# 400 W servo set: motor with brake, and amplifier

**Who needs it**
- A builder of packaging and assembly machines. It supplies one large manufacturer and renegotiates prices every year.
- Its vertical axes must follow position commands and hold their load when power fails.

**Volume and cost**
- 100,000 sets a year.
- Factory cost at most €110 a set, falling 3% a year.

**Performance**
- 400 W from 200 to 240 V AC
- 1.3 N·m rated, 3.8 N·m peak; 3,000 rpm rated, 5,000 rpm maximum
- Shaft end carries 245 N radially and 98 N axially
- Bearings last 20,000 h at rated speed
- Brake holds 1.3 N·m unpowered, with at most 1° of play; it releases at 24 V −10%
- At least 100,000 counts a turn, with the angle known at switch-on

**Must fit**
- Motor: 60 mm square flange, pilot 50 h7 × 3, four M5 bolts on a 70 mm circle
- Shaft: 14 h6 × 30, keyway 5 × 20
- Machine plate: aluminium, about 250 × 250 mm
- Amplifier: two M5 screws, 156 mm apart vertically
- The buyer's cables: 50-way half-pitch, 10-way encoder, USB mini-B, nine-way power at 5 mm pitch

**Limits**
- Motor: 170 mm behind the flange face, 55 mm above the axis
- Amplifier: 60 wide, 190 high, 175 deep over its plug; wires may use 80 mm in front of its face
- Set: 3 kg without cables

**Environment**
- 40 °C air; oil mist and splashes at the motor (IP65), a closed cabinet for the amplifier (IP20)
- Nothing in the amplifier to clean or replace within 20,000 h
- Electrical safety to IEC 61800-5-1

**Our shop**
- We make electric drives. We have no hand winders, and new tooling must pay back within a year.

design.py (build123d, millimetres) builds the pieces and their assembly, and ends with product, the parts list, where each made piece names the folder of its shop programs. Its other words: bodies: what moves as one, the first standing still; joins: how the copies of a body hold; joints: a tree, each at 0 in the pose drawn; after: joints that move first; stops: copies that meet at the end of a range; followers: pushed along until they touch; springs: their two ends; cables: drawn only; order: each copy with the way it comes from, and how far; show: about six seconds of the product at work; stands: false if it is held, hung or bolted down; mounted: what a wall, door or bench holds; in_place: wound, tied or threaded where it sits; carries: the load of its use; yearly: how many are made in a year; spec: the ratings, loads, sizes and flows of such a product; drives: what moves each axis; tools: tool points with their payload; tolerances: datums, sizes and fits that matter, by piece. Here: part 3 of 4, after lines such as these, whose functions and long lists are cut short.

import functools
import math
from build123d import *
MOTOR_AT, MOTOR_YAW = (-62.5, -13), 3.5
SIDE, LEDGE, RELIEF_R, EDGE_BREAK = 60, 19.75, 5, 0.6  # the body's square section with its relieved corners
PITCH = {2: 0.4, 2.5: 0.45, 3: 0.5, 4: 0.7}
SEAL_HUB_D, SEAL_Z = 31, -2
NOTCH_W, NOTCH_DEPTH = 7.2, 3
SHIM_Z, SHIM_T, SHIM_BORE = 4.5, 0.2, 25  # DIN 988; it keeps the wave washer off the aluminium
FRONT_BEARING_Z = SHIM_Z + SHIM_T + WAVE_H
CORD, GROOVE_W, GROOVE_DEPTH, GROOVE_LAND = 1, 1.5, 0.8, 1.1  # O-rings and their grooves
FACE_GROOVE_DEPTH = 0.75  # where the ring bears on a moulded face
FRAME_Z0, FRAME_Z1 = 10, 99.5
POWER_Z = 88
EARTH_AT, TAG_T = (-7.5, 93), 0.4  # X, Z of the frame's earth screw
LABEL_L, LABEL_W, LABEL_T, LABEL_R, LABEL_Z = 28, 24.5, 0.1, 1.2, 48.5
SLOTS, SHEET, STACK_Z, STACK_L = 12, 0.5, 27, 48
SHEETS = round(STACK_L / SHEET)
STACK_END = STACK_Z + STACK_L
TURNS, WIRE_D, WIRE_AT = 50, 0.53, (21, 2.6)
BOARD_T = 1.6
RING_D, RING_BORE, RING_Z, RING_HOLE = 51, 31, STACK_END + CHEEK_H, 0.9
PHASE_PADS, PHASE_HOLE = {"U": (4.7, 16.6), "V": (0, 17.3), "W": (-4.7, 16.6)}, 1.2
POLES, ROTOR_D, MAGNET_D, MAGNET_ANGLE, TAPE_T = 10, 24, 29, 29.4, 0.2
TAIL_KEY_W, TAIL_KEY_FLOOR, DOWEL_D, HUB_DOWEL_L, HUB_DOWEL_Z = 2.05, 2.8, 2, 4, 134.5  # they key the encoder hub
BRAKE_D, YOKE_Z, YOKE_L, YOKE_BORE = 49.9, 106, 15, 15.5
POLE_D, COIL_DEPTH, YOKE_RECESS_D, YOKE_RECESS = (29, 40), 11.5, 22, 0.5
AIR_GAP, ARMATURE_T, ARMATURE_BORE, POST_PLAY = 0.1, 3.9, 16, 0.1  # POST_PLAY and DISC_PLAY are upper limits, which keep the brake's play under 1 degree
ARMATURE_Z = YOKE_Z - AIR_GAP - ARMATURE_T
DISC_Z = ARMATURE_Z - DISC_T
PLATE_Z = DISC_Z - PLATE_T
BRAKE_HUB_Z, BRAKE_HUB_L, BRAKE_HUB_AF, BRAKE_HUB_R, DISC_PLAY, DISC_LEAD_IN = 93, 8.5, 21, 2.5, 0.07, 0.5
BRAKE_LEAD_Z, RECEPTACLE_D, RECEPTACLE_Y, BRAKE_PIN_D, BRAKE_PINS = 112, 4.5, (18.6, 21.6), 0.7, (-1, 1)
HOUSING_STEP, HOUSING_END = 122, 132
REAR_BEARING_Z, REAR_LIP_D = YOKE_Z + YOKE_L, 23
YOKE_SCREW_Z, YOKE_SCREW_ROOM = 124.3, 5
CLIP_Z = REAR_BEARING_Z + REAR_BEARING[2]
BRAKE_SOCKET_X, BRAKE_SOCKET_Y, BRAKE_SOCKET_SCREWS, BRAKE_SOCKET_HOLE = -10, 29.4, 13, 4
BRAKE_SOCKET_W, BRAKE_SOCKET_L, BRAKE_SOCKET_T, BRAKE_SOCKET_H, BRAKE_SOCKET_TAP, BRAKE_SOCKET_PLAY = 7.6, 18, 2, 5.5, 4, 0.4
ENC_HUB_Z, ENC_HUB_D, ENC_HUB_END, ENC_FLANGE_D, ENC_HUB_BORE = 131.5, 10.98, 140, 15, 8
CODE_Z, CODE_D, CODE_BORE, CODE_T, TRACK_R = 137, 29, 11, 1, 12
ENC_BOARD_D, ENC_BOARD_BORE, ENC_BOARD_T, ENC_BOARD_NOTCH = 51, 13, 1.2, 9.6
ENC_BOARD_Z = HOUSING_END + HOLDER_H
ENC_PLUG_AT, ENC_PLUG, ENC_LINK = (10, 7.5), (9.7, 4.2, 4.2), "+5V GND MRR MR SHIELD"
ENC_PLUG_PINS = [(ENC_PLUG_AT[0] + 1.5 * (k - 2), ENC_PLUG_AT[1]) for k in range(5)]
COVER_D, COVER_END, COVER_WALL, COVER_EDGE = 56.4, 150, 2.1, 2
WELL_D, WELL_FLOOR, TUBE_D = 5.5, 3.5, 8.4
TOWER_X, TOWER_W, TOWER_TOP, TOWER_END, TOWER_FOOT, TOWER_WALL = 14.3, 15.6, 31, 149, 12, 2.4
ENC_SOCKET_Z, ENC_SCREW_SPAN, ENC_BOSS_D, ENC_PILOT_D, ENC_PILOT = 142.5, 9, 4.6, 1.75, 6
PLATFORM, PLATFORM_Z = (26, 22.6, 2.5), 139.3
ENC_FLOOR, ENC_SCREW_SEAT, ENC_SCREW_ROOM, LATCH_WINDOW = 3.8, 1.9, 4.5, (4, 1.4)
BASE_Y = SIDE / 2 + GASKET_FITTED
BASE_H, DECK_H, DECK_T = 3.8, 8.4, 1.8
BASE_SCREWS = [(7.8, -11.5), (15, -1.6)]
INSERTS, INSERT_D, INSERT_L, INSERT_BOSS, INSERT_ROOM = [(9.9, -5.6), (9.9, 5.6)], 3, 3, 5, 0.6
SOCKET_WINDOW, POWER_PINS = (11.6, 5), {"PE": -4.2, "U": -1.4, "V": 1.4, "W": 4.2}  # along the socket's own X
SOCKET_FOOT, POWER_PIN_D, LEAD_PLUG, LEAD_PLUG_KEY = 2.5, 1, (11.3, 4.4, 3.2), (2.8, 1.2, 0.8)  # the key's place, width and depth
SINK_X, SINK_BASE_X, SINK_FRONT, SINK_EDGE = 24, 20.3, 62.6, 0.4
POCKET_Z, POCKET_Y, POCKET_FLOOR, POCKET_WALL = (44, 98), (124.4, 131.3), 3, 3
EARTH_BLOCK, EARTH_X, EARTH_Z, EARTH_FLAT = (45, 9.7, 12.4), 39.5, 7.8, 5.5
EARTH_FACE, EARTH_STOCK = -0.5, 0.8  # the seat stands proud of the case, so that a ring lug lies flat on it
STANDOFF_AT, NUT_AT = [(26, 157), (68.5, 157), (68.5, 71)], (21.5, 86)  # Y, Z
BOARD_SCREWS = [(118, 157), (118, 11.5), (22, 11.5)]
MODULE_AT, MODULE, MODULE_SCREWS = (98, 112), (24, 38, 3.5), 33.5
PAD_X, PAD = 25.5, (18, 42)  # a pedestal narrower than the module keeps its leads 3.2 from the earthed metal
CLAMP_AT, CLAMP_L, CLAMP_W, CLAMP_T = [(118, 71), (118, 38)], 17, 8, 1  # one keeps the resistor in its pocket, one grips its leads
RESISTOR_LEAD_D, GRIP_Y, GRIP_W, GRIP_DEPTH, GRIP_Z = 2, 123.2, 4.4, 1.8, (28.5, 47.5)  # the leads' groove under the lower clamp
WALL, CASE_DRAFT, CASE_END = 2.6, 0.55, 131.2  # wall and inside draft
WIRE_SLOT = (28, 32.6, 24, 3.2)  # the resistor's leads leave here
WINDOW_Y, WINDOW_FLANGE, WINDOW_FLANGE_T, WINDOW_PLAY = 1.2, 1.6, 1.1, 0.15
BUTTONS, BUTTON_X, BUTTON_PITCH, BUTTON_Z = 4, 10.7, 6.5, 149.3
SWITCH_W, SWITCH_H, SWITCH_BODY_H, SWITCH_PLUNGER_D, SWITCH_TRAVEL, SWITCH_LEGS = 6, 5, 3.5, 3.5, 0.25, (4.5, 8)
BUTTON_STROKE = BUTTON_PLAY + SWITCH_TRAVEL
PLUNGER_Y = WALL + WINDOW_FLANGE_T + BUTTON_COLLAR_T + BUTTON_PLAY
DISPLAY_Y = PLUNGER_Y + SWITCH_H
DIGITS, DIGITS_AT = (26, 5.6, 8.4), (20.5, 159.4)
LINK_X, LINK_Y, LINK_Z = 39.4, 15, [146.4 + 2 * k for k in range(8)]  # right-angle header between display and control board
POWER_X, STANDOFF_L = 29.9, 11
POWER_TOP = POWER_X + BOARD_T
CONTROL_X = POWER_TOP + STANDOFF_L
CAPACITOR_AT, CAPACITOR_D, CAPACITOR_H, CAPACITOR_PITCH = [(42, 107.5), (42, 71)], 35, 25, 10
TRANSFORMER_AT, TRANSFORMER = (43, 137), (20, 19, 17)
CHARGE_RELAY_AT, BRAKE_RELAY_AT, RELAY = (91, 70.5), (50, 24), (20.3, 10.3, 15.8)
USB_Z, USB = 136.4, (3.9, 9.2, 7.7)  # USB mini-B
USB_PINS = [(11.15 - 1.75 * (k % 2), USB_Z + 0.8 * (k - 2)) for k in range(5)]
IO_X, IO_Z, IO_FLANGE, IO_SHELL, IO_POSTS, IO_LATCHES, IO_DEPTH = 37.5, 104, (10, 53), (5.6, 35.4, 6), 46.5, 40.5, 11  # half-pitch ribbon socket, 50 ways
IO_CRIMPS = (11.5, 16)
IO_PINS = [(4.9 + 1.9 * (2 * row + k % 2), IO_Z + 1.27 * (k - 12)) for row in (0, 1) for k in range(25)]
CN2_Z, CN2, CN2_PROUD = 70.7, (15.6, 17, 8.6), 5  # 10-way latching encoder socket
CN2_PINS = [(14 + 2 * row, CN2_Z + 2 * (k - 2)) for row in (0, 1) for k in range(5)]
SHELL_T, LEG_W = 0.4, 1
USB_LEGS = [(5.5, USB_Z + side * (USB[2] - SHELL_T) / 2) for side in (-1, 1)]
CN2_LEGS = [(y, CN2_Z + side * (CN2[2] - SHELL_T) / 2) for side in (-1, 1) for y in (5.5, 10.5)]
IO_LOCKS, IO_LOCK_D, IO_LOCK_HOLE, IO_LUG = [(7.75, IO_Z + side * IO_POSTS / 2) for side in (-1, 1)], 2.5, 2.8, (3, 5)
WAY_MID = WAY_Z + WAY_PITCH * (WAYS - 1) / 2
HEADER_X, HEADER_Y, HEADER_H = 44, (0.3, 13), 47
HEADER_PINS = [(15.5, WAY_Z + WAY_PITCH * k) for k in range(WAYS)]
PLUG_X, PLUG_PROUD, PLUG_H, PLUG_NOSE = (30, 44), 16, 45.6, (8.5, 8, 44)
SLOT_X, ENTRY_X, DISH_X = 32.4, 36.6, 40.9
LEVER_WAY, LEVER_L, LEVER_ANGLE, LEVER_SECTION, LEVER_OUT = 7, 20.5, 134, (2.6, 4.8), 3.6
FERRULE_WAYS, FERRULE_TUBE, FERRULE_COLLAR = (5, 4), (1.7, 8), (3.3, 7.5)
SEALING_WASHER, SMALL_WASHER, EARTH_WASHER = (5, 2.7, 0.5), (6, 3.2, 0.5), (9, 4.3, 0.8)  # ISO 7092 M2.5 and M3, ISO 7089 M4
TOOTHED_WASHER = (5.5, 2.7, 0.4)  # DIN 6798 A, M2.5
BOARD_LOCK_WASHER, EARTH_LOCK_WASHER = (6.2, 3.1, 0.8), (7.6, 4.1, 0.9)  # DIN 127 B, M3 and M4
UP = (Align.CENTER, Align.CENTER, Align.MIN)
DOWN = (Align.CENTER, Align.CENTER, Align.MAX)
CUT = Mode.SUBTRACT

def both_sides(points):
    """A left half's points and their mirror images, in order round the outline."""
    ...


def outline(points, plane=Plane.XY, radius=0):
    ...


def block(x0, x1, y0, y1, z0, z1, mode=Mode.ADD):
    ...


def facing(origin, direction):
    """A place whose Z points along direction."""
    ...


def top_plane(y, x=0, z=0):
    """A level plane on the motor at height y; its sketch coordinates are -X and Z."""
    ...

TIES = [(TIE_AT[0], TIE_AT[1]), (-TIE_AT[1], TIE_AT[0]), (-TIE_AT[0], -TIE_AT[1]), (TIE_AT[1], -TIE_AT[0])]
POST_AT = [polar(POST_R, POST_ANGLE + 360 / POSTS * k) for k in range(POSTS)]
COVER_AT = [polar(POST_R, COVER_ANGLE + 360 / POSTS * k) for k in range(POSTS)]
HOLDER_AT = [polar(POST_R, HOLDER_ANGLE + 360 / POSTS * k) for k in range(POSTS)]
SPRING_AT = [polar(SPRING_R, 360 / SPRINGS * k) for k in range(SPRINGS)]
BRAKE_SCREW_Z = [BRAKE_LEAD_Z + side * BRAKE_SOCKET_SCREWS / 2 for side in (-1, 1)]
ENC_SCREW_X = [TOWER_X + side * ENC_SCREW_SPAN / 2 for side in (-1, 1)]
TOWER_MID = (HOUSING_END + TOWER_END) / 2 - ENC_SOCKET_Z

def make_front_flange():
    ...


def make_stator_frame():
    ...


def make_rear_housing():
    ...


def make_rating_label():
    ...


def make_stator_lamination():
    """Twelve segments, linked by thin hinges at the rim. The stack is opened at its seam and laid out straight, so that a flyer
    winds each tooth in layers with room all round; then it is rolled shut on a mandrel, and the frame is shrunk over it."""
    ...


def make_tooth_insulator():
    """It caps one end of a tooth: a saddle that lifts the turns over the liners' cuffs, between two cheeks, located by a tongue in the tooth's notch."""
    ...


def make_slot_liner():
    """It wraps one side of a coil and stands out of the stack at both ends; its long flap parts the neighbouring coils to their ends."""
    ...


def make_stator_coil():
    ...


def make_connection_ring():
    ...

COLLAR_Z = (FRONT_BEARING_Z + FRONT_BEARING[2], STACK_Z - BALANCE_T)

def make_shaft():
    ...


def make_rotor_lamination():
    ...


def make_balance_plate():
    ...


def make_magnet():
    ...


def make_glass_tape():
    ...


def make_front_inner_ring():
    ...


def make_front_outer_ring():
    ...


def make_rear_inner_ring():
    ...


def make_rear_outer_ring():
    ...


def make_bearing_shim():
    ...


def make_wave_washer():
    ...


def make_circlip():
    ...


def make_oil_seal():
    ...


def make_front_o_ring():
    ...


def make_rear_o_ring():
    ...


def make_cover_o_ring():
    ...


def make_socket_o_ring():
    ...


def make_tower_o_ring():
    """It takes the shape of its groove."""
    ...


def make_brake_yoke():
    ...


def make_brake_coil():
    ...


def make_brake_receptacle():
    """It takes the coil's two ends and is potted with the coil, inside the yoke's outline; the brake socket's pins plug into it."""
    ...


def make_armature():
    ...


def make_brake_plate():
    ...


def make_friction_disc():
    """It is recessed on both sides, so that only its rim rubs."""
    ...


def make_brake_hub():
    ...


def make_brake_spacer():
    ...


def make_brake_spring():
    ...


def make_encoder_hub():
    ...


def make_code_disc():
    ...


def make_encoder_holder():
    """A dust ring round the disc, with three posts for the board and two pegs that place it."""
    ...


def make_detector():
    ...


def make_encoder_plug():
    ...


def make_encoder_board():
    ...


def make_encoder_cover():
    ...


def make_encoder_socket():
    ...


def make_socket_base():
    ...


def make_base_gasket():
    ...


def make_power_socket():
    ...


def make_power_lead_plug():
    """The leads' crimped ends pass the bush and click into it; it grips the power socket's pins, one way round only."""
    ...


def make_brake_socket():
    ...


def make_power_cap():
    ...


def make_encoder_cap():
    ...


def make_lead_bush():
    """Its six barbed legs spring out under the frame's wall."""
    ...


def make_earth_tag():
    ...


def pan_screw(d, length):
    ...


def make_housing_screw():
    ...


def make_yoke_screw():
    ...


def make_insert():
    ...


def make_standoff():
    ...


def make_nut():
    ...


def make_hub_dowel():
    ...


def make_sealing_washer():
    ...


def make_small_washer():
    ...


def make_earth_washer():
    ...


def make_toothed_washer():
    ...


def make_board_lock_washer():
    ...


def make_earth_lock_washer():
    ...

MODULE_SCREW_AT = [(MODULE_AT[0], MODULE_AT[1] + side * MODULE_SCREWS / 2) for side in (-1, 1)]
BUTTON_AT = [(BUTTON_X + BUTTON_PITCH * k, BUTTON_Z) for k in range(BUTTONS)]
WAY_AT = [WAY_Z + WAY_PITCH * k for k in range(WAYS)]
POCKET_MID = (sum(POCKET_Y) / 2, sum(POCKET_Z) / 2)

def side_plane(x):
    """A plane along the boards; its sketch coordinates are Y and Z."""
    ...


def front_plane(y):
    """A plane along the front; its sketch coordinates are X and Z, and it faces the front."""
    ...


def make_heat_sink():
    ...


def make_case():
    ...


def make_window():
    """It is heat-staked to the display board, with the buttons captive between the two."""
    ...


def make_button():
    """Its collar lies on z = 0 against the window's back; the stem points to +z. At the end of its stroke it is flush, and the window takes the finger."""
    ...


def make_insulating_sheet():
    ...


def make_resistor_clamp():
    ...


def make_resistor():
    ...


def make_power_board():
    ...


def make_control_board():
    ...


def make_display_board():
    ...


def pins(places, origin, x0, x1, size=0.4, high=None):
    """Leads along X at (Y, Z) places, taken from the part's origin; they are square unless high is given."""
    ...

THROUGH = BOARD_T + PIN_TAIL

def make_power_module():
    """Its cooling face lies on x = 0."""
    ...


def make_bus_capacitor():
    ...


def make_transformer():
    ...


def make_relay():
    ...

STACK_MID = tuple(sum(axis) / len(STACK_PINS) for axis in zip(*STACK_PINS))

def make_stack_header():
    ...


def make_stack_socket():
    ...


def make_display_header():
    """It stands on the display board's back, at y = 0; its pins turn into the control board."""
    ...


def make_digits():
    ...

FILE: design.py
def make_switch():
    """Its gull-wing legs point along X."""
    side, cover, toe = SWITCH_W / 2, 0.4, (SWITCH_LEGS[1] + 1) / 2
    leg = [(side - 0.3, 1), (side - 0.3, 1.3), (side + 0.7, 1.3), (side + 0.7, 0.3), (toe, 0.3), (toe, 0), (side + 0.4, 0), (side + 0.4, 1)]
    with BuildPart() as switch:
        Box(SWITCH_W, SWITCH_W, SWITCH_BODY_H - cover, align=UP)
        with Locations((0, 0, SWITCH_BODY_H)):
            Box(SWITCH_W - 0.3, SWITCH_W - 0.3, cover, align=DOWN)
            with GridLocations(0.76 * SWITCH_W, 0.76 * SWITCH_W, 2, 2):  # the pegs that rivet the cover on
                Cylinder(0.07 * SWITCH_W, 0.2, align=UP)
            Cylinder(SWITCH_PLUNGER_D / 2 + 0.1, 2.6, mode=CUT)
        for y in (-SWITCH_LEGS[0] / 2, SWITCH_LEGS[0] / 2):
            for way in (-1, 1):
                extrude(outline([(way * x, z) for x, z in leg], Plane.XZ.offset(y)), 0.35, both=True)
    return switch.part


def make_switch_plunger():
    with BuildPart() as plunger:
        with Locations((0, 0, SWITCH_H)):
            Cylinder(SWITCH_PLUNGER_D / 2, SWITCH_H - SWITCH_BODY_H + 0.8, align=DOWN)
        chamfer(plunger.faces().sort_by(Axis.Z)[-1].edges(), 0.15)
    return plunger.part


# Signal sockets: each lies on the control board at x = 0, with y = 0 in the plane of the front
def keyed_mouth(width, height, corner, inset, y):
    """A socket's mouth with two corners cut off, on the side of the board."""
    w, h, c = width - inset, height / 2 - inset, corner - inset * 0.6
    return outline([(-w, -h), (-inset - c, -h), (-inset, c - h), (-inset, h - c), (-inset - c, h), (-w, h)], front_plane(y), 0.8 - inset)


def socket_shell(size, corner, proud, legs, z):
    width, depth, height = size
    with BuildPart() as shell:
        extrude(keyed_mouth(width, height, corner, 0, -proud), depth, dir=(0, 1, 0))
        extrude(keyed_mouth(width, height, corner, SHELL_T, -proud), depth, dir=(0, 1, 0), mode=CUT)
        pins(legs, (0, z), -corner - 0.6, THROUGH, LEG_W, SHELL_T)
    return shell.part


def socket_insert(size, corner, proud, tongue, places, z):
    width, depth, height = size
    with BuildPart() as insert:
        extrude(keyed_mouth(width, height, corner, SHELL_T, depth / 2 - proud), depth / 2, dir=(0, 1, 0))
        with Locations((-width / 2, depth / 2 - proud, 0)):
            Box(tongue[0], depth / 2 - 0.8, tongue[1], align=(Align.CENTER, Align.MAX, Align.CENTER))
        reach = max(y for y, _ in places) + 0.6
        block(-width + SHELL_T, 0, depth - proud, reach, -height / 2 - 0.3, height / 2 + 0.3)
        pins(places, (0, z), -1, THROUGH)
    return insert.part


def make_usb_shell():
    return socket_shell(USB, 1.2, 0.5, USB_LEGS, USB_Z)


def make_usb_insert():
    return socket_insert(USB, 1.2, 0.5, (1.2, 4.6), USB_PINS, USB_Z)


def make_feedback_shell():
    width, _, height = CN2
    with BuildPart() as shell:
        add(socket_shell(CN2, 2.4, CN2_PROUD, CN2_LEGS, CN2_Z))
        for side in (-1, 1):  # lips that lead the plug in, and springs that bear on its shield
            with Locations((-width / 2 - 0.8, SHELL_T / 2 - CN2_PROUD, side * height / 2)):
                Box(width - 4.5, SHELL_T, 2 * SHELL_T)
            with Locations(*[(-width * share, 3 - CN2_PROUD, side * (height / 2 - SHELL_T)) for share in (0.3, 0.65)]):
                Box(1.6, 3, SHELL_T)
    return shell.part


def make_feedback_insert():
    return socket_insert(CN2, 2.4, CN2_PROUD, (10.5, 2.6), CN2_PINS, CN2_Z)


def io_mouth(inset, y):
    width, height, _ = IO_SHELL
    x, w, h = IO_X - CONTROL_X, width / 2 - inset, height / 2 - inset
    return outline([(x - w, -h), (x + w, 1.3 - h), (x + w, h - 1.3), (x - w, h)], front_plane(y), 1.2 - inset)


def make_io_shell():
    x, (width, height), proud = IO_X - CONTROL_X, IO_FLANGE, IO_SHELL[2]
    with BuildPart() as shell:
        block(x - width / 2, x + width / 2, 0, 2, -height / 2, height / 2)
        with Locations(*[(x - width / 2, 1, side * z) for z in IO_CRIMPS for side in (-1, 1)]):  # notches beside the tabs that hold the insert
            Box(1.6, 2, 0.8, mode=CUT)
        extrude(io_mouth(0, 0), proud, dir=(0, -1, 0))
        extrude(io_mouth(SHELL_T, 2), proud + 2, dir=(0, -1, 0), mode=CUT)
        for side in (-1, 1):  # latch hooks for the plug
            z = side * IO_LATCHES / 2
            block(x - 2.6, x + 2.6, -4.8, 0, z - 0.7, z + 0.7)
            block(x - 1.5, x + 1.5, -3.6, -1, z - 0.7, z + 0.7, CUT)
            with Locations(facing((x, 0, side * IO_POSTS / 2), (0, 1, 0))):
                Cylinder(3.6 / 2, 2, align=UP, mode=CUT)
        for y, z in IO_LOCKS:
            block(-IO_LUG[0], 0, 2, IO_DEPTH, z - IO_Z - IO_LUG[1] / 2, z - IO_Z + IO_LUG[1] / 2)
            with Locations(facing((0, y, z - IO_Z), (1, 0, 0))):
                Cylinder(IO_LOCK_D / 2, THROUGH, align=UP)
    return shell.part


def make_io_insert():
    x, (width, height), proud = IO_X - CONTROL_X, IO_SHELL[:2], IO_SHELL[2]
    with BuildPart() as insert:
        block(x - IO_FLANGE[0] / 2 + 0.5, 0, 2, IO_DEPTH + 0.5, -height / 2 - 1, height / 2 + 1)
        extrude(io_mouth(SHELL_T, 2), proud + 1.8, dir=(0, -1, 0))
        block(x - 0.9, x + 0.9, -proud, -1, -height / 2 + 1.9, height / 2 - 1.9, CUT)
        with Locations(*[(x, -proud, z - IO_Z) for _, z in IO_PINS[:25]]):  # contact slots
            Box(2.9, 4, 0.6, mode=CUT)
        pins(IO_PINS, (0, IO_Z), -1, THROUGH)
    return insert.part


def make_jack_post():
    with BuildPart() as post:
        Cylinder(4.2 / 2, 1, align=UP)
        Cylinder(3.6 / 2, 2, align=DOWN)
        Cylinder(2.5 / 2, 4, mode=CUT)
    return post.part


def make_power_header():
    """It lies on the power board at x = 0; z = 0 is its middle way."""
    width, (front, back) = HEADER_X - POWER_TOP, HEADER_Y
    with BuildPart() as header:
        block(0, width, front, back, -HEADER_H / 2, HEADER_H / 2)
        with Locations((width / 2, front, 0)):
            Box(PLUG_NOSE[0], PLUG_NOSE[1] + 0.5, PLUG_NOSE[2], align=(Align.CENTER, Align.MIN, Align.CENTER), mode=CUT)
        for y, z in HEADER_PINS:
            block(width / 2 - 0.4, width / 2 + 0.4, front + 2, y + 0.4, z - WAY_MID - 0.4, z - WAY_MID + 0.4)
        pins(HEADER_PINS, (0, WAY_MID), -THROUGH, width / 2, 0.8)
    return header.part


def make_power_plug():
    """Nine spring-clamp ways: each has a slot for the lever, a wire entry and a test pocket."""
    (x0, x1), front = PLUG_X, -PLUG_PROUD
    nose_x = (POWER_TOP + HEADER_X) / 2
    ways = [z - WAY_MID for z in WAY_AT]
    with BuildPart() as plug:
        block(x0, x1, front, HEADER_Y[0], -PLUG_H / 2, PLUG_H / 2)
        block(x0, x0 + 1.4, front + 5, HEADER_Y[0], -PLUG_H / 2, PLUG_H / 2, CUT)
        with Locations((nose_x, HEADER_Y[0], 0)):
            Box(PLUG_NOSE[0] + 0.04, PLUG_NOSE[1], PLUG_NOSE[2] + 0.04, align=(Align.CENTER, Align.MIN, Align.CENTER))
        for z in ways:
            block(SLOT_X - 1.3, SLOT_X + 1.3, front, front + 4, z - 1.4, z + 1.4, CUT)
            block(ENTRY_X - 1.75, ENTRY_X + 1.75, front, front + 2, z - 1.9, z + 1.9, CUT)
            block(x0 + 1.4, x0 + 2.6, front + 6, front + 10, z - 1.5, z + 1.5, CUT)
            block(nose_x - 0.5, nose_x + 0.5, HEADER_Y[0], HEADER_Y[0] + PLUG_NOSE[1], z - 0.5, z + 0.5, CUT)
        with BuildSketch(front_plane(front)):
            with Locations(*[(DISH_X, z) for z in ways]):
                RectangleRounded(3.8, 4.2, 1.4)
        extrude(amount=-0.8, mode=CUT)
        with Locations(*[facing((ENTRY_X, front + 2, z), (0, 1, 0)) for z in ways]):
            Cylinder(FERRULE_TUBE[0] / 2 - 0.02, FERRULE_TUBE[1] + 0.5, align=UP, mode=CUT)
    return plug.part


def make_lever():
    """Its nose stands in a slot of the plug, whose face is y = 0; the handle folds back along the plug's side."""
    thick, high = LEVER_SECTION
    with BuildPart() as lever:
        with BuildSketch(Plane.XY.offset(-high / 2)):
            with Locations(Location((-1.2, -LEVER_OUT), LEVER_ANGLE)):
                with Locations((LEVER_L / 2 - 0.5, 0)):
                    RectangleRounded(LEVER_L, thick, 0.8)
        extrude(amount=high)
        chamfer(lever.edges().filter_by(Plane.XY), 0.4)
        block(-1.32, 1.32, -LEVER_OUT, 3.5, -1.42, 1.42)
    return lever.part


def make_ferrule():
    with BuildPart() as ferrule:
        Cylinder(FERRULE_COLLAR[0] / 2, FERRULE_COLLAR[1] + 2, align=UP)
        chamfer(ferrule.edges().filter_by(GeomType.CIRCLE), 0.3)
        Cylinder(FERRULE_TUBE[0] / 2, FERRULE_TUBE[1], align=DOWN)
        with Locations((0, 0, FERRULE_COLLAR[1] + 2)):
            Cylinder(1.15, 4, align=DOWN, mode=CUT)
    return ferrule.part


# ---------------------------------------------------------------- places
MOTOR = Location((*MOTOR_AT, SIDE / 2), (0, 0, MOTOR_YAW)) * Plane(origin=(0, 0, 0), x_dir=(-1, 0, 0), z_dir=(0, 1, 0)).location
FLIP = Rot(180, 0, 0)
DECK_Y = BASE_Y + DECK_H
TAG_Y = SIDE / 2 + TOOTHED_WASHER[2]
WASHER_SEATS = [(PAD_X + MODULE[2], at) for at in MODULE_SCREW_AT] + [(SINK_X + CLAMP_T, at) for at in CLAMP_AT]
BOARD_SCREW_SEATS = [(POWER_TOP + BOARD_LOCK_WASHER[2] * (at == BOARD_SCREWS[-1]), at) for at in BOARD_SCREWS] + [(CONTROL_X + BOARD_T, at) for at in STANDOFF_AT + [NUT_AT]]
FERRULE_AT = [(ENTRY_X, 2 - PLUG_PROUD, WAY_AT[k]) for k in FERRULE_WAYS]


def on_axis(z, turn=0, at=(0, 0)):
    return MOTOR * Location((*at, z), (0, 0, turn))


def on_top(y, x, z):
    return MOTOR * top_plane(y, x, z).location


def rightward(x, at):
    return facing((x, *at), (1, 0, 0))


def world(x, y, z):
    """A point of the motor, in the product's frame."""
    return tuple((MOTOR * Pos(x, y, z)).position)


def heading(x, y, z):
    return tuple(b - a for a, b in zip(world(0, 0, 0), world(x, y, z)))


if __name__ == "__main__":
    stator_sheet, rotor_sheet, insulator, liner, coil, magnet = make_stator_lamination(), make_rotor_lamination(), make_tooth_insulator(), make_slot_liner(), make_stator_coil(), make_magnet()
    spring, spacer, button, switch, plunger = make_brake_spring(), make_brake_spacer(), make_button(), make_switch(), make_switch_plunger()
    teeth = [360 / SLOTS * k for k in range(SLOTS)]
    assembly = Compound(children=[
        MOTOR * make_front_flange(),  # Front flange-1
        MOTOR * make_stator_frame(),  # Stator frame-1
        MOTOR * make_rear_housing(),  # Rear housing-1
        MOTOR * Plane((SIDE / 2, 0, LABEL_Z), x_dir=(0, 0, -1), z_dir=(1, 0, 0)).location * make_rating_label(),  # Rating label-1
        on_axis(SEAL_Z) * make_oil_seal(),  # Oil seal-1
        on_axis(FRAME_Z0 + GROOVE_LAND + GROOVE_W / 2) * make_front_o_ring(),  # Front O-ring-1
        on_axis(FRAME_Z1 - GROOVE_LAND - GROOVE_W / 2) * make_rear_o_ring(),  # Rear O-ring-1
        on_axis(HOUSING_END - FACE_GROOVE_DEPTH / 2) * make_cover_o_ring(),  # Cover O-ring-1
        *[on_axis(NOTCH_DEPTH, 45, at) * FLIP * pan_screw(3, 14) for at in TIES],  # Flange screw
        *[on_axis(HOUSING_END, 0, at) * make_housing_screw() for at in TIES],  # Housing screw
        *[on_axis(STACK_Z + SHEET * k) * stator_sheet for k in range(SHEETS)],  # Stator lamination
        *[on_axis(z, turn) * side * insulator for z, side in ((STACK_Z, FLIP), (STACK_END, Location())) for turn in teeth],  # Tooth insulator
        *[on_axis(STACK_Z + STACK_L / 2, turn) * side * liner for side in (Location(), FLIP) for turn in teeth],  # Slot liner

        *[on_axis(STACK_Z + STACK_L / 2, turn) * coil for turn in teeth],  # Stator coil
        on_axis(RING_Z) * make_connection_ring(),  # Connection ring-1
        MOTOR * make_shaft(),  # Shaft-1
        *[on_axis(STACK_Z + SHEET * k) * rotor_sheet for k in range(SHEETS)],  # Rotor lamination
        *[on_axis(z) * make_balance_plate() for z in (COLLAR_Z[1], STACK_END)],  # Balance plate
        *[on_axis(STACK_Z, 360 / POLES * k) * magnet for k in range(POLES)],  # Magnet
        on_axis(STACK_Z) * make_glass_tape(),  # Glass tape-1
        on_axis(FRONT_BEARING_Z) * make_front_inner_ring(),  # Front inner ring-1
        on_axis(FRONT_BEARING_Z) * make_front_outer_ring(),  # Front outer ring-1
        on_axis(REAR_BEARING_Z) * make_rear_inner_ring(),  # Rear inner ring-1
        on_axis(REAR_BEARING_Z) * make_rear_outer_ring(),  # Rear outer ring-1
        on_axis(SHIM_Z) * make_bearing_shim(),  # Bearing shim-1
        on_axis(SHIM_Z + SHIM_T) * make_wave_washer(),  # Wave washer-1
        on_axis(CLIP_Z) * make_circlip(),  # Circlip-1
        on_axis(YOKE_Z) * make_brake_yoke(),  # Brake yoke-1
        on_axis(YOKE_Z + 0.5) * make_brake_coil(),  # Brake coil-1
        on_top(RECEPTACLE_Y[0], BRAKE_SOCKET_X, BRAKE_LEAD_Z) * make_brake_receptacle(),  # Brake receptacle-1
        on_axis(ARMATURE_Z) * make_armature(),  # Armature-1
        on_axis(DISC_Z) * make_friction_disc(),  # Friction disc-1
        on_axis(PLATE_Z) * make_brake_plate(),  # Brake plate-1
        on_axis(BRAKE_HUB_Z) * make_brake_hub(),  # Brake hub-1
        *[on_axis(DISC_Z, 0, at) * spacer for at in POST_AT],  # Brake spacer
        *[on_axis(YOKE_Z - AIR_GAP, 0, at) * spring for at in SPRING_AT],  # Brake spring
        *[on_axis(PLATE_Z, 0, at) * FLIP * pan_screw(2.5, 16) for at in POST_AT],  # Brake screw
        *[on_axis(YOKE_SCREW_Z, 0, at) * make_yoke_screw() for at in POST_AT],  # Yoke screw
        MOTOR * make_encoder_hub(),  # Encoder hub-1
        on_top(TAIL_KEY_FLOOR + 0.2, 0, HUB_DOWEL_Z) * make_hub_dowel(),  # Hub dowel-1
        on_axis(CODE_Z) * make_code_disc(),  # Code disc-1
        on_axis(ENC_HUB_END) * pan_screw(3, 8),  # Hub screw-1
        on_axis(HOUSING_END) * make_encoder_holder(),  # Encoder holder-1
        on_axis(ENC_BOARD_Z) * make_encoder_board(),  # Encoder board-1
        on_axis(ENC_BOARD_Z, 0, (TRACK_R, 0)) * make_detector(),  # Detector-1
        on_axis(ENC_BOARD_Z + ENC_BOARD_T, 0, ENC_PLUG_AT) * make_encoder_plug(),  # Encoder lead plug-1
        *[on_axis(ENC_BOARD_Z + ENC_BOARD_T, 0, at) * pan_screw(2, 14) for at in HOLDER_AT],  # Encoder screw
        MOTOR * make_encoder_cover(),  # Encoder cover-1
        *[on_axis(HOUSING_END + WELL_FLOOR, 0, at) * make_sealing_washer() for at in COVER_AT],  # Sealing washer
        *[on_axis(HOUSING_END + WELL_FLOOR + SEALING_WASHER[2], 0, at) * pan_screw(2.5, 8) for at in COVER_AT],  # Cover screw
        on_top(TOWER_TOP + FACE_GROOVE_DEPTH / 2, TOWER_X, ENC_SOCKET_Z + TOWER_MID) * make_tower_o_ring(),  # Tower O-ring-1
        on_top(TOWER_TOP, TOWER_X, ENC_SOCKET_Z) * make_encoder_socket(),  # Encoder socket-1
        *[on_top(TOWER_TOP + ENC_SCREW_SEAT, x, ENC_SOCKET_Z) * pan_screw(2.2, 6.5) for x in ENC_SCREW_X],  # Tower screw
        on_top(TOWER_TOP + PLATFORM[2] + 0.5, TOWER_X, ENC_SOCKET_Z) * make_encoder_cap(),  # Encoder cap-1
        on_top(SIDE / 2, 0, POWER_Z) * make_base_gasket(),  # Base gasket-1
        on_top(BASE_Y, 0, POWER_Z) * make_socket_base(),  # Socket base-1
        *[on_top(BASE_Y + BASE_H, x, POWER_Z + z) * pan_screw(2, 8) for x, z in both_sides(BASE_SCREWS)],  # Base screw
        *[on_top(DECK_Y, x, POWER_Z + z) * make_insert() for x, z in both_sides(INSERTS)],  # Insert
        on_top(DECK_Y, 0, POWER_Z) * make_power_socket(),  # Power socket-1
        on_top(DECK_Y - SOCKET_FOOT, 0, POWER_Z) * make_power_lead_plug(),  # Power lead plug-1
        on_top(DECK_Y + 1.3, 0, POWER_Z) * make_power_cap(),  # Power cap-1
        on_top(SIDE / 2, 0, POWER_Z) * make_lead_bush(),  # Lead bush-1
        on_top(SIDE / 2, *EARTH_AT) * make_toothed_washer(),  # Toothed washer-1
        on_top(TAG_Y, *EARTH_AT) * make_earth_tag(),  # Earth tag-1
        on_top(TAG_Y + TAG_T, *EARTH_AT) * pan_screw(2.5, 4),  # Tag screw-1
        on_top(BRAKE_SOCKET_Y + FACE_GROOVE_DEPTH / 2, BRAKE_SOCKET_X, BRAKE_LEAD_Z) * make_socket_o_ring(),  # Socket O-ring-1
        on_top(BRAKE_SOCKET_Y, BRAKE_SOCKET_X, BRAKE_LEAD_Z) * make_brake_socket(),  # Brake socket-1
        *[on_top(BRAKE_SOCKET_Y + BRAKE_SOCKET_T, BRAKE_SOCKET_X, z) * pan_screw(2, 5) for z in BRAKE_SCREW_Z],  # Socket screw
        Location() * make_heat_sink(),  # Heat sink-1
        Location() * make_case(),  # Case-1
        Location() * make_window(),  # Window-1
        *[facing((x, WALL + WINDOW_FLANGE_T, z), (0, -1, 0)) * button for x, z in BUTTON_AT],  # Button
        side_plane(SINK_X).location * make_insulating_sheet(),  # Insulating sheet-1
        Location((SINK_X, *POCKET_MID)) * make_resistor(),  # Regenerative resistor-1
        *[side_plane(SINK_X).location * Pos(*at) * make_resistor_clamp() for at in CLAMP_AT],  # Resistor clamp
        *[rightward(x, at) * make_small_washer() for x, at in WASHER_SEATS],  # Small washer
        *[rightward(SINK_X + CLAMP_T + SMALL_WASHER[2], at) * pan_screw(3, 5) for at in CLAMP_AT],  # Clamp screw
        side_plane(POWER_X).location * make_power_board(),  # Power board-1
        Location((PAD_X, *MODULE_AT)) * make_power_module(),  # Power module-1
        *[rightward(PAD_X + MODULE[2] + SMALL_WASHER[2], at) * pan_screw(3, 8) for at in MODULE_SCREW_AT],  # Module screw
        *[Location((POWER_X, *at)) * make_bus_capacitor() for at in CAPACITOR_AT],  # Bus capacitor
        Location((POWER_X, *TRANSFORMER_AT)) * make_transformer(),  # Transformer-1
        side_plane(POWER_TOP).location * Pos(*CHARGE_RELAY_AT) * make_relay(),  # Relay-1
        Plane((POWER_X, *BRAKE_RELAY_AT), x_dir=(0, -1, 0), z_dir=(-1, 0, 0)).location * make_relay(),  # Relay-2
        Location((POWER_TOP, *STACK_MID)) * make_stack_header(),  # Stack header-1
        Location((POWER_TOP, 0, WAY_MID)) * make_power_header(),  # Power header-1
        *[rightward(POWER_TOP, at) * make_standoff() for at in STANDOFF_AT + [NUT_AT]],  # Standoff
        facing((POWER_X, *NUT_AT), (-1, 0, 0)) * make_nut(),  # Nut-1
        rightward(POWER_TOP, BOARD_SCREWS[-1]) * make_board_lock_washer(),  # Board lock washer-1
        *[rightward(x, at) * pan_screw(3, 6) for x, at in BOARD_SCREW_SEATS],  # Board screw
        Plane((CONTROL_X + BOARD_T, 0, 0), x_dir=(0, -1, 0), z_dir=(-1, 0, 0)).location * make_control_board(),  # Control board-1
        Location((CONTROL_X, *STACK_MID)) * make_stack_socket(),  # Stack socket-1
        Location((CONTROL_X, 0, USB_Z)) * make_usb_shell(),  # USB shell-1
        Location((CONTROL_X, 0, USB_Z)) * make_usb_insert(),  # USB insert-1
        Location((CONTROL_X, 0, IO_Z)) * make_io_shell(),  # IO shell-1
        Location((CONTROL_X, 0, IO_Z)) * make_io_insert(),  # IO insert-1
        *[facing((IO_X, 0, IO_Z + side * IO_POSTS / 2), (0, -1, 0)) * make_jack_post() for side in (-1, 1)],  # Jack post
        Location((CONTROL_X, 0, CN2_Z)) * make_feedback_shell(),  # Feedback shell-1
        Location((CONTROL_X, 0, CN2_Z)) * make_feedback_insert(),  # Feedback insert-1
        front_plane(DISPLAY_Y + BOARD_T).location * make_display_board(),  # Display board-1
        Location((LINK_X, DISPLAY_Y + BOARD_T, LINK_Z[0])) * make_display_header(),  # Display header-1
        Location((DIGITS_AT[0], DISPLAY_Y, DIGITS_AT[1])) * make_digits(),  # Digits-1
        *[front_plane(DISPLAY_Y).location * Location((*at, 0), (0, 0, 90)) * switch for at in BUTTON_AT],  # Switch
        *[front_plane(DISPLAY_Y).location * Location((*at, 0), (0, 0, 90)) * plunger for at in BUTTON_AT],  # Switch plunger
        Location((0, 0, WAY_MID)) * make_power_plug(),  # Power plug-1
        Location((SLOT_X, -PLUG_PROUD, WAY_AT[LEVER_WAY])) * make_lever(),  # Opening lever-1
        *[facing(at, (0, -1, 0)) * make_ferrule() for at in FERRULE_AT],  # Ferrule
        facing((EARTH_X, EARTH_FACE, EARTH_Z), (0, -1, 0)) * make_earth_washer(),  # Earth washer-1
        facing((EARTH_X, EARTH_FACE - EARTH_WASHER[2], EARTH_Z), (0, -1, 0)) * make_earth_lock_washer(),  # Earth lock washer-1
        facing((EARTH_X, EARTH_FACE - EARTH_WASHER[2] - EARTH_LOCK_WASHER[2], EARTH_Z), (0, -1, 0)) * pan_screw(4, 8),  # Earth screw-1
    ])


# ---------------------------------------------------------------- product
def copies(name, count):
    return [f"{name}-{k + 1}" for k in range(count)]


def made(folder, material, finish, **more):
    return {"folder": folder, "material": material, "finish": finish, **more}


def bought(name, material, finish, grams, **more):
    return {"bought": name, "material": material, "finish": finish, "grams": grams, **more}


def put(names, way, travel):
    return {"put": [names] if isinstance(names, str) else names, "from": way, "travel": travel}


def held_thickness(radius, thickness, band):
    return {"datums": [[radius, 0, 0]], "features": [{"at": [radius, 0, thickness], "place": band}]}


def stacked(names, way):
    return [{"put": names[:1]}] + [put(name, way, 3) for name in names[1:]]


def lead(d, colour, *points):
    return {"d": d, "finish": f"{colour} plastic", "through": [["frame", at, way] for at, way in points]}


def motor_lead(d, colour, *points):
    return lead(d, colour, *[(world(*at), heading(*way)) for at, way in points])


BLACK, DARK, CREAM, GREEN = "#161616 plastic", "#3c3e48 plastic", "#eceadb plastic", "green plastic"
BACK, FRONT, ABOVE, BELOW, LEFT = heading(0, 0, 1), heading(0, 0, -1), (0, 0, 1), (0, 0, -1), heading(1, 0, 0)
TO_RIGHT, TO_LEFT, TO_FRONT, TO_BACK = (1, 0, 0), (-1, 0, 0), (0, -1, 0), (0, 1, 0)
STATOR_SHEETS, ROTOR_SHEETS = copies("Stator lamination", SHEETS), copies("Rotor lamination", SHEETS)
COILS, LINERS, INSULATORS, MAGNETS = copies("Stator coil", SLOTS), copies("Slot liner", 2 * SLOTS), copies("Tooth insulator", 2 * SLOTS), copies("Magnet", POLES)
BOARD_SCREW_COPIES = copies("Board screw", len(BOARD_SCREWS) + len(STANDOFF_AT) + 1)
SMALL_WASHERS = copies("Small washer", len(WASHER_SEATS))
KEYS = ["mode", "up", "down", "set"]
SWITCH_NAME = "tactile switch 6 x 6 x 5, surface mount, 1.6 N"
USB_NAME, IO_NAME, FEEDBACK_NAME = "USB mini-B socket, right angle", "half-pitch ribbon socket, 50 ways, right angle", "latching encoder socket, 10 ways, right angle"
ON_POWER_BOARD = ["Power module-1", *copies("Bus capacitor", 2), "Transformer-1", "Relay-2", "Relay-1", "Stack header-1", "Power header-1"]
ON_CONTROL_BOARD = ["Stack socket-1", *[f"{socket} {part}-1" for socket in ("USB", "IO", "Feedback") for part in ("insert", "shell")], "Display header-1"]
ON_DISPLAY_BOARD = ["Display header-1", "Digits-1", *copies("Switch", BUTTONS)]


def resistor_lead(k):
    """From the resistor through the groove under the lower clamp, along the floor of the case, out at the front and up into P+ or C."""
    x, out, (fx, fy, fz) = SINK_X + 2.2 + 2.2 * k, WIRE_SLOT[0] + 1.2 + 2.2 * k, FERRULE_AT[k]
    root, lane, held = POCKET_Z[0] + 22 - 5 * k, GRIP_Y + GRIP_W / 2 * (k - 0.5), SINK_X - GRIP_DEPTH / 2
    return lead(RESISTOR_LEAD_D, "white", ((SINK_X, POCKET_MID[0], root), (1, 0, -1.5)), ((SINK_X + 3.4, lane + 0.8, POCKET_Z[0] + 9), (0, -0.3, -1)),
                ((held, lane, CLAMP_AT[1][1] + CLAMP_W / 2), (0, 0, -1)), ((held, lane, CLAMP_AT[1][1] - CLAMP_W / 2), (0, 0, -1)), ((SINK_X + 3.2, lane - 0.6, 24), (0.2, 0, -1)),
                ((SINK_X + 4, 123.5 + 2.2 * k, 12), (0, 0, -1)), ((x + 1, 115, 4.6), TO_FRONT), ((out, 34, 4.6), TO_FRONT), ((out, 14, 1.2), TO_FRONT), ((out, 0, 1.3), TO_FRONT),
                ((21 + 2.2 * k, -26, 1.2), (-0.25, -1, 0)), ((20 + 2 * k, -41 + k, 1.8 + k), (0.1, -1, 0.25)), ((29.5, -50.5 + 3 * k, 17), (0.35, 0, 1)), ((36.2, -37 + 2 * k, fz - 7 + 2 * k), (0.1, 1, 0.8)),
                ((fx, fy - FERRULE_COLLAR[1] - 2, fz), TO_BACK))


def encoder_lead(k, colour):
    """From the plug once round the inside of the cover, so that the cover lifts off and the plug can be reached, then up the tower."""
    (x, y), (dx, dz), lane, high = ENC_PLUG_PINS[k], ((-1.3, 0), (-1.3, 2), (0, 2), (1.3, 2), (1.3, 0))[k], 0.85 * k, COVER_END - COVER_WALL - 1.5
    return motor_lead(0.8, colour, ((x, y + ENC_PLUG[1] / 2 - 1.2, ENC_BOARD_Z + ENC_BOARD_T + ENC_PLUG[2] / 2), (0, 1, 0)), ((3, 13.3 + lane, high - 1.5), (-1, 0, 0.2)), ((-9 - lane, 2, high), (0, -1, 0)),
                      ((3, -9 - lane, high), (1, 0, 0)), ((15.2 + lane, 4, high), (0, 1, 0)), ((TOWER_X + dx * 0.6, 21, ENC_SOCKET_Z + 1 + dz / 2), (0, 1, -0.1)), ((TOWER_X + dx, TOWER_TOP - 1.5, ENC_SOCKET_Z + dz), (0, 1, 0)))


def plug_way(name):
    """Where a lead enters the plug under the power socket, whose own X is the motor's -X."""
    return -POWER_PINS[name], DECK_Y - SOCKET_FOOT - LEAD_PLUG[2], POWER_Z


def phase_lead(name, colour, side, z):
    """From the ring in a loop along the frame's wall, which lets the plug out 30 above the frame, then up through the bush."""
    (x, y), way = PHASE_PADS[name], plug_way(name)
    loop = [((side * 15, 7.5, z), (side * 0.45, -0.9, 0)), ((side * 20.5, 2.5, z), (side, 0.1, 0)), ((side * 23.3, 8.5, z), (-side * 0.35, 0.95, 0)), ((side * 13, 20.5, z), (-side, 0.35, 0))]
    return motor_lead(1.4, colour, ((x, y, RING_Z + BOARD_T), (0, 0, 1)), *loop, ((way[0] * 0.7, SIDE / 2 - 2.5, (z + POWER_Z) / 2), (0, 1, 0)), (way, (0, 1, 0)))


# Supply rails
#   200 to 240 V AC, 2.6 A on three phases or 4.5 A on one: L1 to L3 of the power plug, a fuse in each line, rectifier
#   325 V DC bus, 1.6 A rated: charging resistor and relay, two bus capacitors; it feeds the power module and the regeneration transistor
#   15 V 0.25 A (gates, relays) and 5 V 0.6 A (control board, display, encoder): the auxiliary converter on the power board
#   24 V DC, 0.3 A for the I/O on CN1 and 0.33 A for the brake: the machine's own supply
# Loads and inputs
#   stator, 2.6 A rated and 7.8 A peak: power module, U V W of the power plug, the machine's cable, power socket, lead plug, three 0.5 mm2 leads, connection ring;
#   two shunts read the phases up to 14 A, and the module trips at 29 A
#   brake, 24 V 7.9 W: 40 mA brake output of CN1 through the machine's relay, brake socket, receptacle in the yoke, two leads to the coil
#   encoder, 5 V and one RS-485 pair: CN2, the machine's cable, encoder socket, four cores down the tower to the encoder board;
#   a fifth core takes the cable's shield to a screw of that board, and so to the motor's earth
#   regenerative resistor: two white leads to P+ and C; C is watched, so that a shorted transistor raises the alarm that opens the machine's contactor
#   TVS arrays: on the USB pair at its socket, and on the encoder's pair at CN2 and at the encoder board's plug
#   shields: the three sockets' shells, the control board's earth ring, the standoffs, the heat sink
#   forced stop and stroke ends: optocouplers on CN1; on a stop the processor blocks the gates and drops the dynamic-brake relay and the brake output
#   the machine's three cables between amplifier and motor are sold apart, so the leads end at the sockets
CABLES = [
    phase_lead("U", "red", 1, POWER_Z), phase_lead("V", "white", 1, POWER_Z + 2), phase_lead("W", "black", -1, POWER_Z + 0.5),
    motor_lead(1.4, "green", ((EARTH_AT[0], TAG_Y + 0.9, EARTH_AT[1] - 5.3), (0, 0.1, -1)), ((-5.5, TAG_Y + 2, POWER_Z - 4.5), (0.6, 0, -1)), ((0, TAG_Y + 2, POWER_Z - 9), (1, 0, 0)),
               ((4.2, TAG_Y + 1.4, POWER_Z - 4.5), (0, 0, 1)), (plug_way("PE"), (0, 1, 0.6))),
    *[motor_lead(0.5, "yellow", ((BRAKE_SOCKET_X - 1, math.sqrt((POLE_D[1] / 2 - 0.15) ** 2 - (BRAKE_SOCKET_X - 1) ** 2), BRAKE_LEAD_Z + z), (0, 1, 0)),
                 ((BRAKE_SOCKET_X, RECEPTACLE_Y[0], BRAKE_LEAD_Z + z), (0.3, 1, 0))) for z in BRAKE_PINS],
    *[encoder_lead(k, colour) for k, colour in enumerate(("red", "black", "blue", "white", "green"))],
    resistor_lead(0), resistor_lead(1),
]

product = {
    "name": "400 W AC servo motor with brake, and its amplifier",
    "yearly": 100000,
    "pieces": {
        "Front flange": made("front_flange", "aluminium A380", "aluminium"),
        "Stator frame": made("stator_frame", "aluminium 6063-T6", "#1c1c1c paint"),
        "Rear housing": made("rear_housing", "aluminium A380", "#1c1c1c paint"),
        "Rating label": made("rating_label", "PET", "white plastic"),
        "Stator lamination": made("stator_lamination", "electrical steel M400-50A", "steel"),
        "Tooth insulator": made("tooth_insulator", "PBT-GF30 V0", CREAM),
        "Connection ring": made("connection_ring", "FR4", GREEN),
        "Shaft": made("shaft", "steel C45", "bright steel"),
        "Rotor lamination": made("rotor_lamination", "electrical steel M400-50A", "steel"),
        "Balance plate": made("balance_plate", "brass C260", "brass"),
        "Brake yoke": made("brake_yoke", "sintered steel", "blackened steel"),  # soft magnetic iron powder
        "Armature": made("armature", "steel DC01", "nickel"),
        "Friction disc": made("friction_disc", "bakelite", "#5a4632 plastic"),  # a phenolic brake lining compound, friction 0.35
        "Brake plate": made("brake_plate", "steel DC01", "nickel"),
        "Brake hub": made("brake_hub", "sintered steel", "blackened steel"),
        "Brake spacer": made("brake_spacer", "free-cutting steel 11SMnPb30", "steel"),
        "Brake spring": made("brake_spring", "spring steel", "steel"),
        "Encoder hub": made("encoder_hub", "brass C360", "brass"),
        "Encoder holder": made("encoder_holder", "PBT-GF30", BLACK),
        "Encoder board": made("encoder_board", "FR4", GREEN),
        "Encoder cover": made("encoder_cover", "PBT-GF30", BLACK),
        "Encoder cap": made("encoder_cap", "TPE", BLACK),
        "Base gasket": made("base_gasket", "rubber NBR", "black rubber"),
        "Socket base": made("socket_base", "PBT-GF30 V0", BLACK),
        "Power cap": made("power_cap", "TPE", BLACK),
        "Heat sink": made("heat_sink", "aluminium A380", "aluminium"),
        "Case": made("case", "PC-ABS V0", DARK),
        "Window": made("window", "PC V0", "#170f14 plastic", set=True),
        "Button": made("button", "PC-ABS V0", BLACK),
        "Insulating sheet": made("insulating_sheet", "PC V0", "black plastic"),
        "Resistor clamp": made("resistor_clamp", "galvanised steel DX51D", "zinc steel"),
        "Power board": made("power_board", "FR4", GREEN),
        "Control board": made("control_board", "FR4", GREEN),
        "Display board": made("display_board", "FR4", GREEN),
        "Oil seal": bought("rotary shaft seal 15 x 25 x 5, type AS, fkm", "rubber FKM", "black rubber", 3),
        "Front O-ring": {"bought": "ORING 54.2x1"},
        "Rear O-ring": {"bought": "ORING 53.2x1"},
        "Cover O-ring": {"bought": "ORING 53x1"},
        "Socket O-ring": {"bought": "ORING 4x1"},
        "Tower O-ring": bought("O-ring 15 x 1, nbr, laid in a square groove", "rubber NBR", "black rubber", 0.05),
        "Slot liner": bought("aramid slot paper 0.25, cut and creased", "card", CREAM, 0.3, flexible=True),
        "Stator coil": bought(f"enamelled copper wire {WIRE_D}, class F, {TURNS} turns of motor winding", "copper", "copper", 12.5),
        "Magnet": bought("NdFeB arc magnet N42SH, R14.5 x R12 x 48, for a motor rotor", "NdFeB", "nickel", 6.1),
        "Glass tape": bought("resin-impregnated glass banding tape 0.2", "fabric", "#d8c890 plastic", 1.6),  # glass cloth in cured resin
        "Front inner ring": {"bought": "BEARING 6202"},
        "Front outer ring": {"bought": "BEARING 6202"},
        "Rear inner ring": {"bought": "BEARING 6001"},
        "Rear outer ring": {"bought": "BEARING 6001"},
        "Wave washer": bought("wave spring washer for bearing 6202, 34.6 x 29 x 0.4, 60 N", "spring steel", "bright steel", 0.9, flexible=True),
        "Bearing shim": bought("shim ring DIN 988 25 x 35 x 0.2", "spring steel", "bright steel", 0.7),
        "Circlip": bought("shaft circlip DIN 471 12 x 1, groove 11.5 x 1.1", "spring steel", "blackened spring steel", 0.5, flexible=True),
        "Brake coil": bought("self-bonded brake coil 24 V 7.9 W, 1100 turns of 0.19 wire", "copper", "copper", 31),
        "Code disc": bought(f"chrome-on-glass code disc {CODE_D} x {CODE_BORE} x {CODE_T}, 512 lines and a 9-bit absolute track, bore true to the tracks within 0.005", "glass", "clear", 1.4),
        "Detector": bought("reflective read head for absolute optical encoders, with its own LED, 3.3 V", "epoxy", BLACK, 0.1),
        "Encoder lead plug": bought("wire-to-board connector pair, 5 ways, 1.5 pitch, keyed", "PA6", CREAM, 0.3),
        "Encoder socket": bought("flange socket for servo encoders, 9 ways, IP65", "PBT-GF30", BLACK, 4),
        "Power socket": bought("socket insert for servo motors, 4 ways, 250 V 8 A, IP65", "PBT-GF30", BLACK, 2),
        "Brake socket": bought("flange socket for motor brakes, 2 ways, 24 V, IP65", "PBT-GF30", BLACK, 1),
        "Lead bush": bought("snap-in cable bush for a 10 hole, 3 wall", "PA6", BLACK, 0.1, flexible=True),
        "Power lead plug": bought("crimp plug, 4 ways, 2.8 pitch, keyed, 250 V 8 A", "PA6", CREAM, 0.4),
        "Brake receptacle": bought("round receptacle, 2 ways, 2 pitch, 24 V", "PBT-GF30", BLACK, 0.1),
        "Earth tag": bought("tinned earth tag for M2.5, short tail", "brass C260", "tin", 0.06),
        "Toothed washer": bought("toothed lock washer DIN 6798 A 2.7", "spring steel", "zinc steel", 0.04),  # it bites through the frame's paint
        "Sealing washer": bought("sealing washer M2.5, 2.7 x 5 x 0.5, nylon", "PA6", "white plastic", 0.01),
        "Hub dowel": {"bought": "ISO2338 2x4"},
        "Insert": {"bought": "INSERT M2x3", "finish": "nickel"},
        "Flange screw": {"bought": "ISO7045 M3x14"},
        "Housing screw": {"bought": "ISO4762 M3x40", "finish": "zinc steel"},
        "Brake screw": {"bought": "ISO7045 M2.5x16"},
        "Yoke screw": {"bought": "ISO4762 M2.5x8"},
        "Hub screw": {"bought": "ISO7045 M3x8"},
        "Encoder screw": {"bought": "ISO7045 M2x14"},
        "Cover screw": {"bought": "ISO7045 M2.5x8"},
        "Tower screw": {"bought": "TAPPING 2.2x6.5"},
        "Base screw": {"bought": "ISO7045 M2x8", "finish": "blackened steel"},
        "Tag screw": {"bought": "ISO7045 M2.5x4"},
        "Socket screw": {"bought": "ISO7045 M2x5", "finish": "blackened steel"},
        "Clamp screw": {"bought": "ISO7045 M3x5"},
        "Module screw": {"bought": "ISO7045 M3x8"},
        "Board screw": {"bought": "ISO7045 M3x6"},
        "Earth screw": {"bought": "ISO7045 M4x8"},
        "Earth washer": {"bought": "ISO7089 M4"},
        "Earth lock washer": bought("spring lock washer M4, DIN 127 B, 4.1 x 7.6 x 0.9", "spring steel", "zinc steel", 0.2),
        "Board lock washer": bought("spring lock washer M3, DIN 127 B, 3.1 x 6.2 x 0.8", "spring steel", "zinc steel", 0.11),  # under the screw that earths the power board
        "Small washer": bought("plain washer ISO 7092 M3, 3.2 x 6 x 0.5", "steel", "zinc steel", 0.08),
        "Nut": {"bought": "ISO4032 M3"},
        "Standoff": bought("male-female hexagon standoff M3 x 11 + 6, 5.5 across flats, brass", "brass C360", "brass", 2.2, threads=[
            {"male": True, "d": 3, "pitch": PITCH[3], "from": [0, 0, 0], "to": [0, 0, -6]}, {"male": False, "d": 3, "pitch": PITCH[3], "from": [0, 0, STANDOFF_L], "to": [0, 0, STANDOFF_L - 6]}]),
        "Regenerative resistor": bought("ceramic-cased wire resistor 100 ohm 10 W with thermal fuse and leads", "ceramic", "white plastic", 12),
        "Power module": bought("intelligent power module 600 V 15 A, six switches with gate drive", "PPS-GF40", BLACK, 10),
        "Bus capacitor": bought("snap-in electrolytic capacitor 330 uF 420 V, 35 x 25, ripple 1.55 A at 105 C and 2.6 A at 70 C", "aluminium 1050-H14", "#20242c plastic", 33),
        "Transformer": bought("flyback transformer EE19, 7 W, 15 V and 5 V", "ferrite", "#d8b428 plastic", 13),
        "Relay": bought("power relay with one changeover contact, 10 A 250 V, coil 15 V", "PBT-GF30", BLACK, 6.5),
        "Stack header": bought("board-to-board plug, 20 ways in two rows, 2.54 pitch", "PBT-GF30", BLACK, 1.3),
        "Stack socket": bought("board-to-board receptacle, 20 ways in two rows, 2.54 pitch", "PBT-GF30", BLACK, 1.8),
        "Display header": bought("board-to-board connector, right angle, 8 ways, 2 pitch", "PBT-GF30", BLACK, 0.4),
        "Digits": bought("five-digit seven-segment LED display, red, common cathode", "PC", "#701418 plastic", 1.5),
        "Switch": bought(SWITCH_NAME, "PA6", BLACK, 0.25),
        "Switch plunger": bought(SWITCH_NAME, "acetal (POM)", "grey plastic", 0.03),
        "USB shell": bought(USB_NAME, "brass C260", "nickel", 0.5),
        "USB insert": bought(USB_NAME, "PBT-GF30", BLACK, 0.3),
        "IO shell": bought(IO_NAME, "zinc", "nickel", 7),
        "IO insert": bought(IO_NAME, "PBT-GF30", BLACK, 6),
        "Jack post": bought(IO_NAME, "brass C360", "brass", 0.2),
        "Feedback shell": bought(FEEDBACK_NAME, "brass C260", "nickel", 2.3),
        "Feedback insert": bought(FEEDBACK_NAME, "PBT-GF30", BLACK, 2),
        "Power header": bought("power header, 9 ways, 5 mm pitch, right angle, 300 V 12 A", "PA6", BLACK, 6),
        "Power plug": bought("spring-clamp terminal plug, 9 ways, 5 mm pitch, 300 V 12 A", "PA6", BLACK, 18),
        "Opening lever": bought("opening lever for spring-clamp plugs", "PA6", CREAM, 0.4),
        "Ferrule": bought("insulated wire ferrule DIN 46228, 0.75 mm2, white", "copper", CREAM, 0.1),
    },
    "bodies": {
        "frame": [],
        "rotor": ["Shaft-1", *ROTOR_SHEETS, *copies("Balance plate", 2), *MAGNETS, "Glass tape-1", "Front inner ring-1", "Rear inner ring-1", "Circlip-1", "Brake hub-1", "Encoder hub-1", "Hub dowel-1", "Code disc-1", "Hub screw-1"],
        "armature": ["Armature-1"],
        "friction disc": ["Friction disc-1"],
        **{f"{key} button": [f"Button-{k + 1}"] for k, key in enumerate(KEYS)},
        **{f"{key} plunger": [f"Switch plunger-{k + 1}"] for k, key in enumerate(KEYS)},
    },
    # Every screw has a locking patch on its thread, which is listed as a join only where it also seals or the screw turns
    "joins": [
        *[[a, b, "glue"] for sheets in (STATOR_SHEETS, ROTOR_SHEETS) for a, b in zip(sheets, sheets[1:])],  # bonding varnish
        *[[sheet, "Stator frame-1", "press"] for sheet in (STATOR_SHEETS[0], STATOR_SHEETS[-1])],  # the frame is shrunk on all sheets, not only the two at the ends
        *[[name, STATOR_SHEETS[0 if k < SLOTS else -1], "glue"] for k, name in enumerate(INSULATORS)],  # impregnating varnish, also on liners and coils
        *[[liner, coil, "glue"] for liner, coil in zip(LINERS, 2 * COILS)],
        *[[coil, insulator, "glue"] for coil, insulator in zip(COILS, INSULATORS)],
        *[[coil, "Connection ring-1", "solder"] for coil in COILS],
        *[[name, "Shaft-1", "glue"] for name in ("Balance plate-1", "Balance plate-2", ROTOR_SHEETS[0], ROTOR_SHEETS[-1], "Brake hub-1")],  # all rotor sheets are bonded
        *[[magnet, other, "glue"] for magnet in MAGNETS for other in ("Balance plate-1", "Glass tape-1")],  # each is bonded chiefly to the edges of all rotor sheets
        ["Front inner ring-1", "Shaft-1", "press"], ["Rear inner ring-1", "Shaft-1", "press"], ["Circlip-1", "Shaft-1", "snap"],
        ["Hub dowel-1", "Encoder hub-1", "press"],
        ["Oil seal-1", "Front flange-1", "press"], ["Rating label-1", "Stator frame-1", "glue"], ["Brake coil-1", "Brake yoke-1", "glue"],
        ["Lead bush-1", "Stator frame-1", "snap"], ["Brake receptacle-1", "Brake yoke-1", "glue"], ["Hub screw-1", "Shaft-1", "glue"],
        *[[name, "Stator frame-1", "glue"] for name in ("Base screw-1", "Base screw-4")],  # the front pair goes through the wall, so its threads are sealed
        ["Code disc-1", "Encoder hub-1", "glue"],
        *[[name, "Encoder board-1", "solder"] for name in ("Detector-1", "Encoder lead plug-1")],
        *[[name, "Socket base-1", "press"] for name in copies("Insert", 4)],  # knurled, and melted in
        ["Power socket-1", "Socket base-1", "glue"],  # potted, which also seals it
        ["Power lead plug-1", "Power socket-1", "press"],  # its four contact springs grip the pins
        ["Power cap-1", "Power socket-1", "press"], ["Encoder cap-1", "Encoder socket-1", "press"],
        ["Insulating sheet-1", "Heat sink-1", "glue"], ["Case-1", "Heat sink-1", "snap"],
        ["Regenerative resistor-1", "Heat sink-1", "glue"],  # bedded in heat-conducting silicone; the power module lies on heat-conducting grease
        *[[name, f"{board} board-1", "solder"] for board, names in (("Power", ON_POWER_BOARD), ("Control", ON_CONTROL_BOARD), ("Display", ON_DISPLAY_BOARD)) for name in names],
        *[[name, "Power board-1", "glue"] for name in copies("Bus capacitor", 2)],  # a bead of silicone bears their weight
        ["Window-1", "Display board-1", "stake"],
        ["Power plug-1", "Power header-1", "press"],  # its nine contact springs grip the header's pins
        ["Opening lever-1", "Power plug-1", "press"],  # the way's clamp spring holds it
        *[[name, "Power plug-1", "clamp"] for name in copies("Ferrule", 2)],
    ],

    "joints": [
        {"name": "shaft", "type": "hinge", "on": "frame", "moves": "rotor", "at": world(0, 0, FRONT_BEARING_Z), "axis": FRONT, "after": {"brake": AIR_GAP}},
        {"name": "brake", "type": "slide", "on": "frame", "moves": "armature", "at": world(0, 0, ARMATURE_Z), "axis": BACK, "range": [0, AIR_GAP]},  # the coil draws it back
        {"name": "disc float", "type": "slide", "on": "rotor", "moves": "friction disc", "at": world(0, 0, DISC_Z), "axis": BACK, "range": [0, AIR_GAP], "after": {"brake": AIR_GAP}},
        *[{"name": key, "type": "slide", "on": "frame", "moves": f"{key} button", "at": (x, WALL, z), "axis": TO_BACK, "range": [0, BUTTON_STROKE]} for key, (x, z) in zip(KEYS, BUTTON_AT)],
        *[{"name": f"{key} switch", "type": "slide", "on": "frame", "moves": f"{key} plunger", "at": (x, PLUNGER_Y, z), "axis": TO_BACK, "range": [0, SWITCH_TRAVEL]} for key, (x, z) in zip(KEYS, BUTTON_AT)],
    ],
